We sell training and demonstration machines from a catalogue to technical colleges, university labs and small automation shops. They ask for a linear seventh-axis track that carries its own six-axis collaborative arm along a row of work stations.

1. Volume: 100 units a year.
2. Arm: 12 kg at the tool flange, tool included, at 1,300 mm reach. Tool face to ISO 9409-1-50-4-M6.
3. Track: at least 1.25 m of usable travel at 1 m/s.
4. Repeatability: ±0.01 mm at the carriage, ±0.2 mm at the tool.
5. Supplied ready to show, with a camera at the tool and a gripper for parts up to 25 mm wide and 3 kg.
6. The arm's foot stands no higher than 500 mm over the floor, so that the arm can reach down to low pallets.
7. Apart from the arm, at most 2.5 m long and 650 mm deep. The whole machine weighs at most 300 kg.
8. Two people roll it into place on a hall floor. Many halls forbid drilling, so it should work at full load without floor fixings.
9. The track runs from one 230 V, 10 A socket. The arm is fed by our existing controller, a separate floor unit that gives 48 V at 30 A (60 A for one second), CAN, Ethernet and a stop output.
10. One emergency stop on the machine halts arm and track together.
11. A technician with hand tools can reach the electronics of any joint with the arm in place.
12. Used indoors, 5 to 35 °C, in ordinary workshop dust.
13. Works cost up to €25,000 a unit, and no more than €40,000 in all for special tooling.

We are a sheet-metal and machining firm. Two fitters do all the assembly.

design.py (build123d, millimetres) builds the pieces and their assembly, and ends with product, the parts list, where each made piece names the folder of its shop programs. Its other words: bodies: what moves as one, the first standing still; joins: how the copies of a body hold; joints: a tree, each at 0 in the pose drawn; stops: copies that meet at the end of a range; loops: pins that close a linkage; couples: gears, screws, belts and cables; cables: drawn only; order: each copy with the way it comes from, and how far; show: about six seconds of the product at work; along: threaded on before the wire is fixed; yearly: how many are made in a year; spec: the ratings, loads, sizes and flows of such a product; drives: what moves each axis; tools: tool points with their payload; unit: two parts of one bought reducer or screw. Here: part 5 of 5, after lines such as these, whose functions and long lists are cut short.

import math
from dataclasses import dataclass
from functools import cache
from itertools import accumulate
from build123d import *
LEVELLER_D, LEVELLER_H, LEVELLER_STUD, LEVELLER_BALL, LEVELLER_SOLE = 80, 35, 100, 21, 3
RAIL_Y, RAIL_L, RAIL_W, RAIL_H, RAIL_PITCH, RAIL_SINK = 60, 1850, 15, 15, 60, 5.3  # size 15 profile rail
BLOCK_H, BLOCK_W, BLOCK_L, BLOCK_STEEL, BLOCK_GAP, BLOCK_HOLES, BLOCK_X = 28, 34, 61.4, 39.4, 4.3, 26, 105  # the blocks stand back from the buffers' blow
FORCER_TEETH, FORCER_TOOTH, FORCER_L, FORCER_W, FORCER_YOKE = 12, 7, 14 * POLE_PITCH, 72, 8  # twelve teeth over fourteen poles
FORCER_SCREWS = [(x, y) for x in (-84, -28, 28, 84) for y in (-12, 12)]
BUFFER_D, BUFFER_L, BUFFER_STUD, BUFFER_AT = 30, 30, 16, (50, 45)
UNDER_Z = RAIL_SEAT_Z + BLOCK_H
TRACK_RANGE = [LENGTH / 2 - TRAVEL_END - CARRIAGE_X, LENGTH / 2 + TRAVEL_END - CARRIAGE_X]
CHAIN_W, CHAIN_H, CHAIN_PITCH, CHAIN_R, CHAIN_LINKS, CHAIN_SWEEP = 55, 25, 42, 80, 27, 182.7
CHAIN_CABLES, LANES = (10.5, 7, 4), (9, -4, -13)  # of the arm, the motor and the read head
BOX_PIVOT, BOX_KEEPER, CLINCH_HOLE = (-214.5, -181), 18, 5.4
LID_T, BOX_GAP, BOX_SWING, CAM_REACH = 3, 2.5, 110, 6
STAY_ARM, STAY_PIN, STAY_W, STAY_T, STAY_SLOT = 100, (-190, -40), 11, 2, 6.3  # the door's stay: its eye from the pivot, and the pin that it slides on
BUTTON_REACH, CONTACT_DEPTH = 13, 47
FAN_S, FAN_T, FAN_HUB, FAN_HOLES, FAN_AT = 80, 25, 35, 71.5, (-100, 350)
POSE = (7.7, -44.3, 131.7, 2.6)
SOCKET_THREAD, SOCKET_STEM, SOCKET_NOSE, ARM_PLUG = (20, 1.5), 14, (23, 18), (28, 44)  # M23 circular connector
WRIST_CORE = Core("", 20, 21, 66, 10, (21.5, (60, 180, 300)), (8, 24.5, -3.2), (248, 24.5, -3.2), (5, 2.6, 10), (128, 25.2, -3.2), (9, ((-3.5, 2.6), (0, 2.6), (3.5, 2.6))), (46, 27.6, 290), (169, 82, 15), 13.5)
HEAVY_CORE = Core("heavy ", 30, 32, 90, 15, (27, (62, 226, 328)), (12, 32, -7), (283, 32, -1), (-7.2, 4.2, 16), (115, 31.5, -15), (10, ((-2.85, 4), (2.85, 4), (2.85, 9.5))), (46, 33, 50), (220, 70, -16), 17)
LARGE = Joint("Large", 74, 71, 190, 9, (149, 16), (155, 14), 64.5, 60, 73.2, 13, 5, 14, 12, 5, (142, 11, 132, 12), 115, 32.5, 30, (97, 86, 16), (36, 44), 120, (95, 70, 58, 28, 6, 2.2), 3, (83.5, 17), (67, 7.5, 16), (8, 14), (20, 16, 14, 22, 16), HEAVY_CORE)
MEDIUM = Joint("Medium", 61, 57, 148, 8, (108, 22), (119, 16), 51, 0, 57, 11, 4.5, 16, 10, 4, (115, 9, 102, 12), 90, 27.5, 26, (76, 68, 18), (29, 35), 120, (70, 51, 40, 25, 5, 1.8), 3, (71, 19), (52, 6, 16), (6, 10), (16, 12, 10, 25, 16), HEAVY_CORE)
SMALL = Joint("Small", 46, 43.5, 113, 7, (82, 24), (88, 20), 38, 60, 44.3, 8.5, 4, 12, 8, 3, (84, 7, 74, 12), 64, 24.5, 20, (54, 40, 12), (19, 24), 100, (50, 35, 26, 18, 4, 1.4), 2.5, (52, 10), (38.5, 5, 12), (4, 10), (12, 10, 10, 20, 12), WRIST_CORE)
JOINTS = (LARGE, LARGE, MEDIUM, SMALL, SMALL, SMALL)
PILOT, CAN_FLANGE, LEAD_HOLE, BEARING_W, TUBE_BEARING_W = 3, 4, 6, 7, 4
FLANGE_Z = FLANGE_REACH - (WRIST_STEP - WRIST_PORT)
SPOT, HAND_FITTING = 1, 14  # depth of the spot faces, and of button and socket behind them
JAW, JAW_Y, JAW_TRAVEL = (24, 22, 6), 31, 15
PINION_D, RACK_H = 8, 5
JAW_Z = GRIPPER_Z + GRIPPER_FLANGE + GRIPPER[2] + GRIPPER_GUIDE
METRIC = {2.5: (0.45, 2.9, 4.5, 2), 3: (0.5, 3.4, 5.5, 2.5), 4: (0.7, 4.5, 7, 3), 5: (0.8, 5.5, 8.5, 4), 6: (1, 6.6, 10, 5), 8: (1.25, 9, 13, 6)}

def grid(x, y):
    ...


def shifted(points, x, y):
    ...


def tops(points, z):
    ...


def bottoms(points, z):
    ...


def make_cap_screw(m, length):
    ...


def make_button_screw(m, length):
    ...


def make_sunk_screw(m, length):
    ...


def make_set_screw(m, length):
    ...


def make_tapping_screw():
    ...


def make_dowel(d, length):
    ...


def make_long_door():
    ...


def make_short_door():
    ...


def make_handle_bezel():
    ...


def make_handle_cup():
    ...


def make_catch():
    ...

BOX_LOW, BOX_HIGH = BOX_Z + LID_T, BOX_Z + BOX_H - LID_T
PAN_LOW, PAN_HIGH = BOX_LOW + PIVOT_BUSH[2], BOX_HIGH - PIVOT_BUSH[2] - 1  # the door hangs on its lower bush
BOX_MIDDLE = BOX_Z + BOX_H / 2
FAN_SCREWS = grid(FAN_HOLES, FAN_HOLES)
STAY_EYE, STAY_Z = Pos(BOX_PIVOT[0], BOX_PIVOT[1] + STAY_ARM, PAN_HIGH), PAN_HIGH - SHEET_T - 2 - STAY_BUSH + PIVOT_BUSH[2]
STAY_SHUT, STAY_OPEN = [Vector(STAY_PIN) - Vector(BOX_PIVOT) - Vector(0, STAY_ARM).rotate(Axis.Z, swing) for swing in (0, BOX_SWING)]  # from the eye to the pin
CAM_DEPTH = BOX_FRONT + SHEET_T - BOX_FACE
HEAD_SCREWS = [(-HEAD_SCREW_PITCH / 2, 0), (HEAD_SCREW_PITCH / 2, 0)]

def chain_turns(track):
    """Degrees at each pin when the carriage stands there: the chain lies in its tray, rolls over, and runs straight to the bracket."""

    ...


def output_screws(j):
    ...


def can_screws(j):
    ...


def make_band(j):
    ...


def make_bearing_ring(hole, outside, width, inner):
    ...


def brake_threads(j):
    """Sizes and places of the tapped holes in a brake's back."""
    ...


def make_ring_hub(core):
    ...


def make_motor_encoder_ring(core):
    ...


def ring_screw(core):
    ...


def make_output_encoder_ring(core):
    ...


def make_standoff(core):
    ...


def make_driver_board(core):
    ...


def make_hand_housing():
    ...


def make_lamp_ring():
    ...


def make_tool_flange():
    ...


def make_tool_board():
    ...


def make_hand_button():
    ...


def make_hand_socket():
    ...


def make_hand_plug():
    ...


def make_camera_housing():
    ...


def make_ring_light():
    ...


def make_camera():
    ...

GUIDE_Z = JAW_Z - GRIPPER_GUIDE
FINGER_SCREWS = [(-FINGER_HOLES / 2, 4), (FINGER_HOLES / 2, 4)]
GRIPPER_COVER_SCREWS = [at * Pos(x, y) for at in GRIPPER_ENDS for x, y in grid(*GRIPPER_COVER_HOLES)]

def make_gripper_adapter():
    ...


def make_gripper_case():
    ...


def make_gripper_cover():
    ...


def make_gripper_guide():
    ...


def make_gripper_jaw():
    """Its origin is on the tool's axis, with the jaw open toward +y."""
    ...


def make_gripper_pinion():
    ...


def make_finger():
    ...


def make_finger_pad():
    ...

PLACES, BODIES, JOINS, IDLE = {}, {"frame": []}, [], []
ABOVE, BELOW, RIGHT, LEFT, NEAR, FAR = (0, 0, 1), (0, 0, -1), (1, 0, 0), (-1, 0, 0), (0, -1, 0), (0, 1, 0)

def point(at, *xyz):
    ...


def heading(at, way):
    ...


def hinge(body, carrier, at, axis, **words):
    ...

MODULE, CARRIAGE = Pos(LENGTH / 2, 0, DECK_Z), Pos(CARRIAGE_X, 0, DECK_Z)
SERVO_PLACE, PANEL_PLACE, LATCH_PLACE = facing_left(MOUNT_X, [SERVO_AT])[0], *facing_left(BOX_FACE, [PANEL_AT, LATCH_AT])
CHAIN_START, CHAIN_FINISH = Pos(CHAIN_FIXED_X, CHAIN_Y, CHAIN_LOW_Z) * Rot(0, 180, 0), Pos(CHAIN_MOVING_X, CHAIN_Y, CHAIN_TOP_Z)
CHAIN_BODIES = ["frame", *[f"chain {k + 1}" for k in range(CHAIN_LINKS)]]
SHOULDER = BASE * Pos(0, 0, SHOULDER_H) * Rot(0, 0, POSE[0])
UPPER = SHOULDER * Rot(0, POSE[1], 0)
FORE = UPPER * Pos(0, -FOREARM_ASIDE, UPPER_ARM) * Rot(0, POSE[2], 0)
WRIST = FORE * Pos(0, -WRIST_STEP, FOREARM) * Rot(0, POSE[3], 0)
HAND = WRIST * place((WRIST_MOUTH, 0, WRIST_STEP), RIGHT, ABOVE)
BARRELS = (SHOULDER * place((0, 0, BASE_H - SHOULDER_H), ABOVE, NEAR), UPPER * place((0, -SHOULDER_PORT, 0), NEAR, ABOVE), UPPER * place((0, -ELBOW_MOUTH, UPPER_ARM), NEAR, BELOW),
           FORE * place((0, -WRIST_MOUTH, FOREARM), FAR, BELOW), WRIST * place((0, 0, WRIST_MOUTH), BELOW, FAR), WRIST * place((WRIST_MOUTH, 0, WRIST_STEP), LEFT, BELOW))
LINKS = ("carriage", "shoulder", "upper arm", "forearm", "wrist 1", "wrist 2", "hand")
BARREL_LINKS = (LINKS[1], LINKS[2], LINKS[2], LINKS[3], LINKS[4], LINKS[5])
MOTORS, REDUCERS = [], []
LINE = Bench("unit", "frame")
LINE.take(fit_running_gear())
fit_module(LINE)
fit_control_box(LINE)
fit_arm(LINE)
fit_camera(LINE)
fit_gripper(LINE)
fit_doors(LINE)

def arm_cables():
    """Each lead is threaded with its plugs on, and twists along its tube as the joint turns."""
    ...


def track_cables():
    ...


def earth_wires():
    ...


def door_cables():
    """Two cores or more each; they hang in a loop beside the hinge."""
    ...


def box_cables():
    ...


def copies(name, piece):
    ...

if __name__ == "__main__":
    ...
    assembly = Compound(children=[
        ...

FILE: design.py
        *copies("Tube bearing inner ring", make_bearing_ring(WRIST_CORE.tube, WRIST_CORE.tube_bearing, TUBE_BEARING_W, True)),  # Tube bearing inner ring
        *copies("Ring hub", make_ring_hub(WRIST_CORE)),  # Ring hub
        *copies("Motor encoder ring", make_motor_encoder_ring(WRIST_CORE)),  # Motor encoder ring
        *copies("Output encoder ring", make_output_encoder_ring(WRIST_CORE)),  # Output encoder ring
        *copies("Standoff", make_standoff(WRIST_CORE)),  # Standoff
        *copies("Driver board", make_driver_board(WRIST_CORE)),  # Driver board
        *copies("Hand housing", make_hand_housing()),  # Hand housing
        *copies("Hand button", make_hand_button()),  # Hand button
        *copies("Hand socket", make_hand_socket()),  # Hand socket
        *copies("Tool flange", make_tool_flange()),  # Tool flange
        *copies("Tool board", make_tool_board()),  # Tool board
        *copies("Lamp ring", make_lamp_ring()),  # Lamp ring
        *copies("Camera housing", make_camera_housing()),  # Camera housing
        *copies("Ring light", make_ring_light()),  # Ring light
        *copies("Camera", make_camera()),  # Camera
        *copies("Tapping screw", make_tapping_screw()),  # Tapping screw
        *copies("Large band", make_band(LARGE)),  # Large band
        *copies("Medium band", make_band(MEDIUM)),  # Medium band
        *copies("Small band", make_band(SMALL)),  # Small band
        *copies("Dowel 6x12", make_dowel(6, 12)),  # Dowel 6x12
        *copies("Gripper adapter", make_gripper_adapter()),  # Gripper adapter
        *copies("Gripper case", make_gripper_case()),  # Gripper case
        *copies("Gripper guide", make_gripper_guide()),  # Gripper guide
        *copies("Gripper cover", make_gripper_cover()),  # Gripper cover
        *copies("Gripper pinion", make_gripper_pinion()),  # Gripper pinion
        *copies("Near jaw", make_gripper_jaw()),  # Near jaw
        *copies("Far jaw", make_gripper_jaw()),  # Far jaw
        *copies("Finger", make_finger()),  # Finger
        *copies("Finger pad", make_finger_pad()),  # Finger pad
        *copies("Hand plug", make_hand_plug()),  # Hand plug
        *copies("Magnetic catch", make_catch()),  # Magnetic catch
        *copies("Long door", make_long_door()),  # Long door
        *copies("Handle cup", make_handle_cup()),  # Handle cup
        *copies("Handle bezel", make_handle_bezel()),  # Handle bezel
        *copies("Short door", make_short_door()),  # Short door
        *copies("Button screw M3x6", make_button_screw(3, 6)),  # Button screw M3x6
        *copies("Button screw M4x6", make_button_screw(4, 6)),  # Button screw M4x6
        *copies("Button screw M4x8", make_button_screw(4, 8)),  # Button screw M4x8
        *copies("Button screw M4x10", make_button_screw(4, 10)),  # Button screw M4x10
        *copies("Cap screw M2.5x6", make_cap_screw(2.5, 6)),  # Cap screw M2.5x6
        *copies("Cap screw M2.5x10", make_cap_screw(2.5, 10)),  # Cap screw M2.5x10
        *copies("Cap screw M2.5x12", make_cap_screw(2.5, 12)),  # Cap screw M2.5x12
        *copies("Cap screw M3x6", make_cap_screw(3, 6)),  # Cap screw M3x6
        *copies("Cap screw M3x8", make_cap_screw(3, 8)),  # Cap screw M3x8
        *copies("Cap screw M3x10", make_cap_screw(3, 10)),  # Cap screw M3x10
        *copies("Cap screw M3x12", make_cap_screw(3, 12)),  # Cap screw M3x12
        *copies("Cap screw M3x16", make_cap_screw(3, 16)),  # Cap screw M3x16
        *copies("Cap screw M3x20", make_cap_screw(3, 20)),  # Cap screw M3x20
        *copies("Cap screw M3x22", make_cap_screw(3, 22)),  # Cap screw M3x22
        *copies("Cap screw M3x25", make_cap_screw(3, 25)),  # Cap screw M3x25
        *copies("Cap screw M4x8", make_cap_screw(4, 8)),  # Cap screw M4x8
        *copies("Cap screw M4x10", make_cap_screw(4, 10)),  # Cap screw M4x10
        *copies("Cap screw M4x12", make_cap_screw(4, 12)),  # Cap screw M4x12
        *copies("Cap screw M4x16", make_cap_screw(4, 16)),  # Cap screw M4x16
        *copies("Cap screw M4x18", make_cap_screw(4, 18)),  # Cap screw M4x18

        *copies("Cap screw M4x20", make_cap_screw(4, 20)),  # Cap screw M4x20
        *copies("Cap screw M4x30", make_cap_screw(4, 30)),  # Cap screw M4x30
        *copies("Cap screw M4x35", make_cap_screw(4, 35)),  # Cap screw M4x35
        *copies("Cap screw M5x10", make_cap_screw(5, 10)),  # Cap screw M5x10
        *copies("Cap screw M5x12", make_cap_screw(5, 12)),  # Cap screw M5x12
        *copies("Cap screw M5x16", make_cap_screw(5, 16)),  # Cap screw M5x16
        *copies("Cap screw M5x20", make_cap_screw(5, 20)),  # Cap screw M5x20
        *copies("Cap screw M6x12", make_cap_screw(6, 12)),  # Cap screw M6x12
        *copies("Cap screw M6x16", make_cap_screw(6, 16)),  # Cap screw M6x16
        *copies("Cap screw M6x25", make_cap_screw(6, 25)),  # Cap screw M6x25
        *copies("Cap screw M8x16", make_cap_screw(8, 16)),  # Cap screw M8x16
        *copies("Cap screw M8x20", make_cap_screw(8, 20)),  # Cap screw M8x20
        *copies("Cap screw M8x25", make_cap_screw(8, 25)),  # Cap screw M8x25
        *copies("Ring set screw", make_set_screw(2.5, 3)),  # Ring set screw
        *copies("Sunk screw M3x8", make_sunk_screw(3, 8)),  # Sunk screw M3x8
        *copies("Sunk screw M3x10", make_sunk_screw(3, 10)),  # Sunk screw M3x10
        *copies("Sunk screw M4x8", make_sunk_screw(4, 8)),  # Sunk screw M4x8
        *copies("Sunk screw M4x10", make_sunk_screw(4, 10)),  # Sunk screw M4x10
        *copies("Sunk screw M4x12", make_sunk_screw(4, 12)),  # Sunk screw M4x12
        *copies("Sunk screw M5x14", make_sunk_screw(5, 14)),  # Sunk screw M5x14
    ])


STEEL, SHEET, BAR, SOFT_ALLOY, EXTRUDED, CAST = "mild steel S235", "steel DC01", "aluminium 6061-T6", "aluminium 5052-H32", "aluminium 6063-T6", "aluminium A356"
CREAM, DARK, LIGHT, SILVER, PALE = "#e9e4d0 paint", "#55565a paint", "#a4a7ac paint", "#d4d6da paint", "#e4e2d8 paint"


def made(material, finish, *names, **words):
    return {name: {"folder": name.lower().replace(" ", "_"), "material": material, "finish": finish, **words} for name in names}


def sized(*names):
    return [f"{j.name} {name}" for name in names for j in (LARGE, MEDIUM, SMALL)]


def thread(male, d, pitch, places, length):
    return [{"male": male, "d": d, "pitch": pitch, "from": point(at, 0, 0, 0), "to": point(at, 0, 0, -length)} for at in places]


def holes(m, places, depth):
    return thread(False, m, METRIC[m][0], places, depth)


def stem(d, pitch, length, top=0.0):
    return thread(True, d, pitch, [Pos(0, 0, top)], length)


def bought(name, **parts):
    """One unit as sold; each of its parts has a material, a finish, its grams and, perhaps, threads."""
    return {piece.replace("_", " "): {"bought": name, **dict(zip(("material", "finish", "grams", "threads"), part))} for piece, part in parts.items()}


def joint_units(j, size, torques, motor_rating, brake, grams):
    reducer, motor, stop = grams
    units = bought(f"high-torque strain wave reducer, hollow unit {size}, {j.ratio}:1, {torques[0]} N m average, {torques[1]} peak, with crossed roller output bearing and seals",
                   reducer_housing=("steel", "blackened steel", reducer[0], holes(j.can_screw, tops(can_screws(j), j.can_seat), 8)),
                   reducer_output=("steel", "ground steel", reducer[1], holes(j.screw, bottoms(output_screws(j), j.face), 2.2 * j.screw)), wave_generator=("steel", "ground steel", reducer[2]))
    units |= bought(f"frameless motor {j.motor[0]} x {j.motor[3]}, 48 V, {motor_rating}", stator=("electrical steel", "grey", motor[0]), windings=("copper", "copper", motor[1]), rotor=("steel", "nickel", motor[2]))
    units |= bought(f"spring-applied brake {j.brake[0]} x {j.brake[1]} with a floating disc, 24 V, {brake} N m", brake=("steel", "zinc steel", stop[0], [t for m, places in brake_threads(j) for t in holes(m, places, 7)]),
                    brake_disc=("steel", "#7a6a4a", stop[1]))
    return {f"{j.name} {piece}": entry for piece, entry in units.items()}


def core_units(core, newtons, grams):
    rings, (steady, motor, output, standoff) = f"magnetic nonius ring {core.ring_d} mm, two axial tracks of 32 and 31 pole pairs, absolute", grams
    units = bought(f"thin section ball bearing {core.tube} x {core.tube_bearing} x {TUBE_BEARING_W}, radial, shielded, {newtons} kN",
                   tube_bearing_outer_ring=("bearing steel", "ground steel", steady), tube_bearing_inner_ring=("bearing steel", "ground steel", 0.7 * steady))
    units |= bought(rings + ", on its steel backing", motor_encoder_ring=("steel", "dark grey", motor))
    units |= bought(rings + ", on a hub for a set screw", output_encoder_ring=("aluminium", "dark grey", output, holes(2.5, [ring_screw(core)], 3)))
    units |= bought(f"male-female hexagon standoff M2.5 x {core.standoff} + 6, 5 across flats, brass", standoff=("brass", "brass", standoff, stem(2.5, 0.45, 6) + holes(2.5, [Pos(0, 0, core.standoff)], 5)))
    return {core.piece(name): entry for name, entry in units.items()}


def standard_screws():
    norms = {"Cap": "ISO4762", "Button": "ISO7380", "Sunk": "ISO10642"}
    black = (*[f"Cap screw M{m}x" for m in (3, 4, 5)], *[f"Sunk screw M{j.screw}x{j.lengths[2]}" for j in JOINTS])  # class 12.9 and 10.9: their clamp carries the joints' moments and the buffers' blow
    return {name: {"bought": f"{norms[name.split()[0]]} {name.split()[2]}", "finish": "blackened steel" if name.startswith(black) else "stainless steel"} for name in PLACES if " screw M" in name}


JAW_PART = ("steel", "ground steel", 70, holes(4, tops(shifted(FINGER_SCREWS, 0, JAW_Y), JAW_Z + JAW[2]), JAW[2] - 0.2))
PIECES = {
    **made(STEEL, CREAM, "Long tube", "Cross tube", "Post", "Door stop", "End pad", "Middle pad", "End spacer", "Middle spacer", "Bearer bar", "End foot", "Middle foot", "Castor bearer", "Chain bracket", "Chain tray"),
    **made(SHEET, CREAM, "Cabinet floor", "Left panel", "Right panel", "Long door", "Short door", "Box shell", "Box lid", "Box door", "Cable hood"),
    **made(STEEL, "ground steel", "Deck"),
    **made(STEEL, "nickel", "Magnet plate"),
    **made("galvanised steel DX51D", "zinc steel", "Mounting plate"),
    **made(EXTRUDED, "aluminium", "Module body", "Saddle"),
    **made(EXTRUDED, "polished aluminium", "Top cover"),
    **made(SOFT_ALLOY, PALE, "Edge strip"),
    **made(BAR, PALE, "End block"),
    **made(SOFT_ALLOY, "aluminium", "Head bracket"),
    **made("acetal (POM)", "white plastic", "Saddle cap"),
    **made("stainless steel 304", "stainless steel", "Sensor flag", "Door stay"),
    **made("stainless steel 304", "stainless steel", *sized("band"), flexible=True),
    **made(BAR, "aluminium", "Adapter plate", "Finger", "Tool flange", "Heat block", "Ring hub", "Heavy ring hub", *sized("hub", "motor can", "cable tube")),
    **made("steel C45", "blackened steel", *sized("rotor shaft")),
    **made(CAST, DARK, "Shoulder barrel", "Upper arm root", "Upper arm head", "Forearm head", "Wrist barrel"),
    **made(CAST, LIGHT, "Arm base", "Forearm bend"),
    **made(BAR, DARK, "Upper arm tube", "Forearm tube"),
    **made(BAR, LIGHT, "Hand housing"),
    **made(BAR, "black anodised aluminium", "Gripper adapter"),
    **made("PA12", DARK, *sized("cap")),
    **made("PA12", SILVER, *sized("cap ring")),
    **made("PA12", PALE, "Camera housing"),
    **made("PA12", "black plastic", "Cable clamp", "Cable keeper"),
    **made("acrylic", "#6fe8b0 plastic", "Lamp ring"),
    **made("rubber NBR", "black rubber", "Finger pad"),
    **made("FR4", "green", "Driver board", "Heavy driver board", "Tool board"),
    **joint_units(LARGE, 32, (281, 459), "3.8 N m, 2400 rpm", 5, ((2040, 800, 260), (500, 225, 250), (440, 65))),
    **joint_units(MEDIUM, 25, (140, 217), "1.8 N m, 3600 rpm", 3.2, ((1415, 550, 135), (280, 90, 145), (360, 45))),
    **joint_units(SMALL, 17, (51, 70), "0.54 N m, 3000 rpm", 0.6, ((736, 200, 64), (112, 33, 57), (100, 20))),
    "Bearing outer ring": {"bought": "BEARING 6804"},
    "Bearing inner ring": {"bought": "BEARING 6804"},
    **bought("thin section ball bearing 30 x 42 x 7, radial, shielded, 4.5 kN", Heavy_bearing_outer_ring=("bearing steel", "ground steel", 14), Heavy_bearing_inner_ring=("bearing steel", "ground steel", 10)),
    **core_units(WRIST_CORE, 0.9, (2, 6, 6.5, 1.8)),
    **core_units(HEAVY_CORE, 1.1, (4, 8, 9, 2.6)),
    **bought("set screw M2.5 x 3 with a nylon tip, for thin tubes", Ring_set_screw=("stainless steel 304", "stainless steel", 0.07, stem(2.5, 0.45, 3))),
    **bought("self-adhesive silicone gap pad 25 x 18 x 1, 5 W/m K, insulating", Gap_pad=("silicone", "#7fa3c8 rubber", 1.3)),
    **bought("nylon wire bush for a 6 mm hole, bore 5", Lead_bush=("PA6", "black plastic", 0.04)),
    **bought("nylon wire bush for a 12 mm hole, bore 11", Deck_bush=("PA6", "black plastic", 0.09)),
    **bought("self-adhesive nylon glide pad 56 x 20 x 1", Glide_pad=("PA6", "white plastic", 1.3)),
    **bought(f"circular cable plug M23, keyed, with coupling nut and cord grip for {CHAIN_CABLES[0]} mm, 60 V 40 A, IP67", Arm_plug=("PA6", "black plastic", 45, thread(False, SOCKET_NOSE[0], 1, [Pos(0, 0, SOCKET_NOSE[1])], 12))),
    **bought("panel push button 12 mm, momentary, 24 V", Hand_button=("PA6", "black plastic", 5, stem(12, 1, HAND_FITTING))),
    **bought("panel socket M8, 8 pins, 30 V", Hand_socket=("brass", "nickel", 6, stem(8, 1, HAND_FITTING) + stem(8, 1, 5, 8))),
    **bought("moulded plug M8, 8 pins, keyed", Hand_plug=("TPU", "black plastic", 6, thread(False, 8, 1, [Pos(0, 0, 8)], 5))),
    **bought("smart camera 5 MP with lens and ring light, Ethernet, 5 V 2 W", Camera=("aluminium", "black plastic", 85), Ring_light=("PC", "white plastic", 20)),
    **bought("servo gripper, two parallel jaws on rack and pinion behind a self-locking worm, 24 V, 2 x 15 mm, 80 N", Gripper_case=("aluminium", "black paint", 590, holes(3, GRIPPER_COVER_SCREWS, 7)),
             Gripper_cover=("aluminium", "black paint", 5.5), Gripper_guide=("steel", "ground steel", 240), Gripper_pinion=("steel", "ground steel", 4), Near_jaw=JAW_PART, Far_jaw=JAW_PART),
    **bought(f"profile rail 15, {RAIL_L} long", Rail=("bearing steel", "ground steel", 2680)),
    **bought("ball block for profile rail 15, preloaded, 11.4 kN", Ball_block=("bearing steel", "ground steel", 180, holes(4, tops(grid(BLOCK_HOLES, BLOCK_HOLES), BLOCK_H), 6))),
    **bought("row of 16 neodymium magnets 12.5 x 50 x 3.5, skewed and potted, with two pegs", Magnet_row=("neodymium", "nickel", 275)),
    **bought("iron-core linear motor forcer, 230 V, 250 N, 750 N peak, with thermistor", Forcer_core=("electrical steel", "grey", 1150, holes(5, tops(FORCER_SCREWS, UNDER_Z), FORCER_YOKE - 1)), Forcer_coils=("copper", "copper", 900)),
    **bought("magnetic scale tape 10 mm, self-adhesive", Scale_tape=("steel", "dark grey", 100)),
    **bought("linear encoder read head, 0.5 um, 5 V, rides 0.1 to 1.5 mm over its tape", Read_head=("zinc", "#27408b paint", 35, holes(3, tops(HEAD_SCREWS, 0), 7))),
    **bought("slot photo sensor 5 mm, 24 V", Slot_sensor=("PBT", "black plastic", 4)),
    **bought("profiled buffer of polyester elastomer 30 x 30, stud M8, stroke 12, 30 J", Buffer=("rubber", "#d9a521 rubber", 32, stem(8, 1.25, BUFFER_STUD))),
    **bought(f"drag chain 18 x 40, pitch {CHAIN_PITCH}, bend radius R{CHAIN_R}, with end brackets", Chain_link=("PA6", "black plastic", 26), Chain_fixed_end=("PA6", "black plastic", 20),
             Chain_moving_end=("PA6", "black plastic", 20)),
    **bought("self-adhesive cable tie mount 13 x 13, with tie", Tie_mount=("PA6", "white plastic", 0.5)),
    **bought("stick-on spirit level 72 x 24", Spirit_level=("ABS", "white plastic", 15)),
    **bought("black swivel castor 75 x 25, 100 high, 75 kg", Castor_plate=("steel", "blackened steel", 153), Castor_fork=("steel", "blackened steel", 175), Castor_axle=("steel", "zinc steel", 19),
             Castor_wheel=("polyurethane", "black plastic", 87)),
    **bought("pedal floor lock, 100 high, top plate 60 x 60", Lowered_floor_lock=("steel", "zinc steel", 450), Raised_floor_lock=("steel", "zinc steel", 450), Floor_lock_pad=("polyurethane", "#e0962c plastic", 38)),
    **bought("levelling foot M16 x 100, steel base 80 with two anchor holes, non-slip rubber pad, 800 kg", Levelling_stud=("steel", "zinc steel", 216, stem(16, 2, LEVELLER_STUD, LEVELLER_STUD)),
             Levelling_base=("steel", "zinc steel", 240), Levelling_sole=("rubber NBR", "#9a7434 rubber", 18)),
    **bought("door catch with a ferrite magnet, 46 x 14, 4 kg", Magnetic_catch=("ferrite magnet in ABS", "white plastic", 12)),
    **bought("recessed pull 114 x 50, snap-in", Handle_bezel=("zinc", "chrome", 55), Handle_cup=("ABS", "black plastic", 17)),
    **bought("flush swing-handle latch 28 x 74, snap-in, quarter turn, with key lock", Latch=("zinc", "chrome", 120), Latch_cam=("steel", "zinc steel", 38)),
    **bought("flanged steel spacer bush 4.2 x 6 x 5.5, flange 10 x 1", Pivot_bush=("steel", "zinc steel", 1)),
    **bought("flanged steel spacer bush 4.2 x 6 x 3.5, flange 10 x 1", Stay_bush=("steel", "zinc steel", 0.9)),
    **bought("steel sleeve nut M4, 6 x 8, flat head 10 x 1", Stay_pin=("steel", "zinc steel", 2, holes(4, [Pos(0, 0, BOX_HIGH - STAY_Z)], 7))),
    **bought("self-adhesive EPDM foam strip 14 x 21, 60 long", Door_pad=("foam", "black rubber", 2.5)),
    **bought("dust filter 70 x 70, fine mesh in a frame of ferrite magnet strip", Dust_filter=("ferrite magnet in PVC", "black plastic", 8)),
    **bought("rubber grommet for a 32 mm hole, 3.5 mm panel", Grommet=("rubber", "black rubber", 3)),
    **bought("top hat rail 35 x 7.5, 168 long", DIN_rail=("steel", "zinc steel", 58)),
    **bought("aluminium round spacer M6 x 8, plain, outside 12", Plate_spacer=("aluminium", "aluminium", 1.8)),
    **bought("insulated ring lug M5 for 2.5 mm2 wire", Earth_lug=("copper", "tin", 0.85)),
    **bought("weld stud M5 x 12, ISO 13918 PT, steel 4.8, copper plated", Weld_stud=("mild steel S235", "copper", 1.6, stem(5, 0.8, 10, 12))),
    **bought("serrated lock washer M5, DIN 6798 A", Serrated_washer_M5=("spring steel", "zinc steel", 0.3)),
    **bought("circuit breaker, two poles, 230 V C10", Breaker=("PA6", "white plastic", 230)),
    **bought("mains filter 250 V 10 A, rail mounted", Mains_filter=("steel", "zinc steel", 300)),
    **bought("contactor 9 A, coil 24 V 3 W", Contactor=("PA6", "grey plastic", 340)),
    **bought("power supply 230 V to 24 V, 60 W, rail mounted", Power_supply=("PC", "#3a5a8c plastic", 330)),
    **bought("PLC, 14 inputs, 10 outputs, pulse output, 24 V 8 W", PLC=("ABS", "dark grey plastic", 300)),
    **bought("safety relay, two channels, with delayed contacts, 24 V 2 W", Safety_relay=("PA6", "yellow plastic", 190)),
    **bought("terminal strip, eight ways, rail mounted", Terminal_strip=("PA6", "grey plastic", 80)),
    **bought("servo drive for linear motors, 230 V 750 W, with safe torque off, dynamic brake and braking resistor", Servo_drive=("aluminium", "dark grey plastic", 1400)),
    **bought("touch panel 7 inch, 24 V 6 W, clip-in", Touch_panel=("ABS", "black plastic", 500), Touch_screen=("glass", "#8d9296 paint", 50)),
    **bought("emergency stop 22 mm, 40 mm mushroom on a yellow collar, latching, 2 NC, 24 V", Stop_button=("PA6", "yellow plastic", 14, stem(22, 1.5, BUTTON_REACH)), Stop_button_head=("PA6", "red plastic", 14),
             Stop_button_nut=("PA6", "grey plastic", 4, thread(False, 22, 1.5, [Pos(0, 0, 5)], 5)), Stop_button_contacts=("PA6", "grey plastic", 28)),
    **bought("push button 22 mm, chrome bezel, momentary, 1 NO, 24 V", Push_button=("zinc", "chrome", 20, stem(22, 1.5, BUTTON_REACH)), Push_button_cap=("PC", "black plastic", 3),
             Push_button_nut=("PA6", "grey plastic", 3, thread(False, 22, 1.5, [Pos(0, 0, 5)], 5)), Push_button_contacts=("PA6", "grey plastic", 19)),
    **bought("fused C14 mains inlet with two-pole rocker switch, 250 V 10 A, clip-in", Mains_inlet=("PA6", "black plastic", 28)),
    **bought("axial fan 80 x 80 x 25, 24 V 2.4 W, 64 m3/h, with threaded inserts", Fan_frame=("PBT", "black plastic", 44, holes(4, bottoms(FAN_SCREWS, 0), FAN_T)), Fan_rotor=("PBT", "dark grey plastic", 30)),
    **bought("circular panel socket M23 on an M20 stem, keyed, 3 power contacts of 40 A and 12 for signals, 60 V", Arm_socket=("brass", "nickel", 45, stem(*SOCKET_THREAD, SOCKET_STEM)),
             Arm_socket_nut=("brass", "nickel", 8, thread(False, *SOCKET_THREAD, [Pos(0, 0, 5)], 5))),
    **bought("circular screw-in socket M23 on an M20 stem, keyed, 3 power contacts of 40 A and 12 for signals, 60 V",
             Base_socket=("brass", "nickel", 45, stem(*SOCKET_THREAD, SOCKET_STEM) + stem(SOCKET_NOSE[0], 1, 14, SOCKET_NOSE[1]))),
    "Nut M16": {"bought": "ISO4032 M16"},
    "Nut M5": {"bought": "ISO4032 M5"},
    "Lock nut M4": {"bought": "ISO10511 M4"},
    "Lock nut M6": {"bought": "ISO7040 M6"},
    "Clinch stud M5": {"bought": "STUD M5x12"},
    "Clinch nut M4": {"bought": "CLINCH M4"},
    **{name: {"bought": name.replace("Dowel", "ISO2338")} for name in PLACES if name.startswith("Dowel")},
    "Tapping screw": {"bought": "TAPPING 2.9x9.5"},
    **standard_screws(),
}

# Each axis of the arm: half its range from the upright pose, degrees a second, rated and peak N m: the lesser of the reducer's own and 0.7 of the motor's times the ratio.
AXES = ((270, 120, 281, 459), (180, 120, 281, 459), (166, 180, 140, 217), (180, 180, 38, 70), (180, 180, 38, 70), (270, 180, 38, 70))
AXIS_WAYS = (heading(SHOULDER, ABOVE), heading(UPPER, FAR), heading(FORE, FAR), heading(WRIST, FAR), heading(WRIST, ABOVE), heading(HAND, ABOVE))
JAW_AT, RACK_RATIO = point(HAND, 0, JAW_Y, JAW_Z), math.pi * PINION_D / 360

MOVES = (({"J2": 22, "J3": 4, "J4": -26}, 0.8), ({"grip": 12}, 0.4), ({"J2": 0, "J3": -12, "J4": 12}, 0.6), ({"track": -1200, "J1": 80, "J5": 35, "J6": 90}, 1.9),
         ({"J2": 45, "J3": -15, "J4": -30, "J5": 0}, 0.8), ({"grip": 0}, 0.4), ({"track": 0, "J1": 0, "J2": 0, "J3": 0, "J4": 0, "J6": 0}, 1.9))


def show():
    now = {}
    for move, seconds in MOVES:
        steps = round(abs(move["track"] - now.get("track", 0)) / (CHAIN_PITCH / 2)) if "track" in move else 0
        times = [seconds * math.acos(1 - 2 * k / (steps or 1)) / math.pi for k in range(steps + 1)]
        for k in range(1, steps + 1):
            pose = {name: round(now.get(name, 0) + (value - now.get(name, 0)) * k / steps, 3) for name, value in move.items()}
            pose |= {name: round(a - b, 5) for name, a, b in zip(CHAIN_BODIES[1:], chain_turns(pose["track"]), chain_turns(0))}
            yield {"move": pose, "seconds": round(times[k] - times[k - 1], 3), "steady": True}
        if not steps:
            yield {"move": move, "seconds": seconds}
        now |= move


product = {
    "name": "Linear-motor seventh axis with a collaborative arm",
    "yearly": 100,
    "pieces": PIECES,
    "bodies": BODIES,
    "joins": JOINS,
    "joints": [
        {"name": "track", "type": "slide", "on": "frame", "moves": "carriage", "at": point(CARRIAGE, 0, 0, UNDER_Z), "axis": list(RIGHT), "range": TRACK_RANGE},
        *[{"name": f"J{k + 1}", "type": "hinge", "on": LINKS[k], "moves": LINKS[k + 1], "at": point(BARRELS[k], 0, 0, 0), "axis": AXIS_WAYS[k], "range": [-AXES[k][0] - angle, AXES[k][0] - angle]}
          for k, angle in enumerate((*POSE, 0, 0))],
        *[{"name": f"J{k + 1} rotor", "type": "hinge", "on": BARREL_LINKS[k], "moves": f"J{k + 1} rotor", "at": point(BARRELS[k], 0, 0, j.stack_z), "axis": AXIS_WAYS[k]} for k, j in enumerate(JOINTS)],
        {"name": "grip", "type": "slide", "on": "hand", "moves": "near jaw", "at": JAW_AT, "axis": heading(HAND, NEAR), "range": [0, JAW_TRAVEL]},
        {"name": "far jaw", "type": "slide", "on": "hand", "moves": "far jaw", "at": point(HAND, 0, -JAW_Y, JAW_Z), "axis": heading(HAND, FAR), "range": [0, JAW_TRAVEL]},
        hinge("pinion", "hand", HAND * Pos(0, 0, GUIDE_Z), ABOVE),
        hinge("box door", "frame", Pos(*BOX_PIVOT, BOX_MIDDLE), ABOVE, range=[0, BOX_SWING], after={"box latch": 90}, holds_by=["Latch cam-1", "Box shell-1"]),
        hinge("door stay", "box door", Pos(0, 0, STAY_Z - PAN_HIGH) * STAY_EYE, ABOVE),
        hinge("box latch", "box door", LATCH_PLACE * Pos(0, 0, -CAM_DEPTH), ABOVE, range=[0, 90], holds_by=["Latch cam-1", "Latch-1"]),
        *IDLE,
    ],
    "loops": [{"between": [CHAIN_BODIES[-1], "carriage"], "at": point(CHAIN_FINISH, 0, 0, 0), "axis": list(FAR)},
              {"between": ["door stay", "frame"], "type": "slot", "at": [*STAY_PIN, STAY_Z], "axis": list(ABOVE), "along": list(STAY_SHUT.normalized())}],
    "stops": [
        {"joint": "track", "at": TRACK_RANGE[0], "between": ["Saddle-1", "Buffer-1"]},
        {"joint": "track", "at": TRACK_RANGE[1], "between": ["Saddle-1", "Buffer-3"]},
        {"joint": "box door", "at": BOX_SWING, "between": ["Door stay-1", "Stay pin-1"]},
        *[{"joint": "grip", "at": end, "between": ["Near jaw-1", "Gripper guide-1"]} for end in (0, JAW_TRAVEL)],
    ],
    "couples": [
        *[{"follows": f"J{k + 1} rotor", "drive": f"J{k + 1}", "ratio": j.ratio if k < 2 else -j.ratio, "between": REDUCERS[k], "unit": True} for k, j in enumerate(JOINTS)],
        {"follows": "pinion", "drive": "grip", "ratio": -1 / RACK_RATIO, "between": ["Gripper pinion-1", "Near jaw-1"], "unit": True},
        {"follows": "far jaw", "drive": "pinion", "ratio": -RACK_RATIO, "between": ["Far jaw-1", "Gripper pinion-1"], "unit": True},
    ],
    "drives": [
        {"joint": "track", "by": ["Magnet row-6", "Forcer core-1"], "rated": 250, "peak": 750, "speed": 1000, "brake": False},  # the forcer works on whichever of the seven rows it stands over
        *[{"joint": f"J{k + 1}", "by": MOTORS[k], "rated": rated, "peak": peak, "speed": speed, "brake": True} for k, (_, speed, rated, peak) in enumerate(AXES)],
        {"joint": "grip", "by": ["Gripper case-1", "Near jaw-1"], "rated": 80, "peak": 100, "speed": 50, "brake": True},  # its worm keeps the grip without power; by friction it carries 4 kg
    ],
    "tools": [{"on": "Tool flange-1", "at": point(HAND, 0, 0, FLANGE_Z), "payload_kg": 12}],
    # 230 V, 10 A, from the fused inlet: breaker, filter, then the 24 V supply and, through the contactor, the servo drive.
    # Earth goes to a stud on the mounting plate, from three more to studs in box, door and cabinet, and to the carriage by a core of the orange cable.
    # 325 V bus of the servo drive, 4 A and 12 A peak: the forcer and its thermistor, by the orange cable. 5 V, 0.2 A of the same drive: the read head, by the green one.
    # 24 V, 2.5 A, from the supply by the terminal strip: PLC, touch panel, safety relay, fan, the home sensor and two push buttons on the PLC's inputs, and the two limit sensors on the drive's.
    # The safety relay's two channels run through the stop button and, by the thick grey cable to the second socket, through the stop output of the arm's controller: either stops both.
    # The relay stops the arm by the same cable, has the drive brake the carriage, and half a second later drops the drive's torque and the contactor.
    # The first push button resets it, through the contactor's mirror contact. The thin grey cable carries start, busy and in-position between the PLC and the arm's controller.
    # 48 V, 30 A and 60 A for a second, fused and limited in the arm's own controller, at the first socket: the black chain cable (2 x 4 mm2, earth, CAN and Ethernet) to the base's socket,
    # then a red and a black wire from driver board to driver board, by XT60 plugs up to the elbow and XT30 beyond it. Each wrist board fuses what it takes in at 15 A, the tool board at 2 A.
    # Each driver board feeds its motor by three blue leads (16 A rms and 26 peak at the shoulder, 3.2 and 6 at a wrist) and its 24 V brake by two yellow ones.
    # A chip on each of its faces reads the nonius ring that faces it. The green cable is the boards' CAN bus, and the grey one the camera's Ethernet to the controller.
    # 24 V, 1 A and 5 V, 0.6 A from the tool board: gripper by the loop from the hand's socket, hand button, lamps, camera and ring light.
    "cables": [*track_cables(), *box_cables(), *earth_wires(), *door_cables(), *arm_cables()],
    "order": LINE.steps,
    "show": list(show()),
    "spec": {"grams": 285000, "volts": 230, "watts": 850, "mates": [["Tool flange-1", "PCD 50"]]},
}
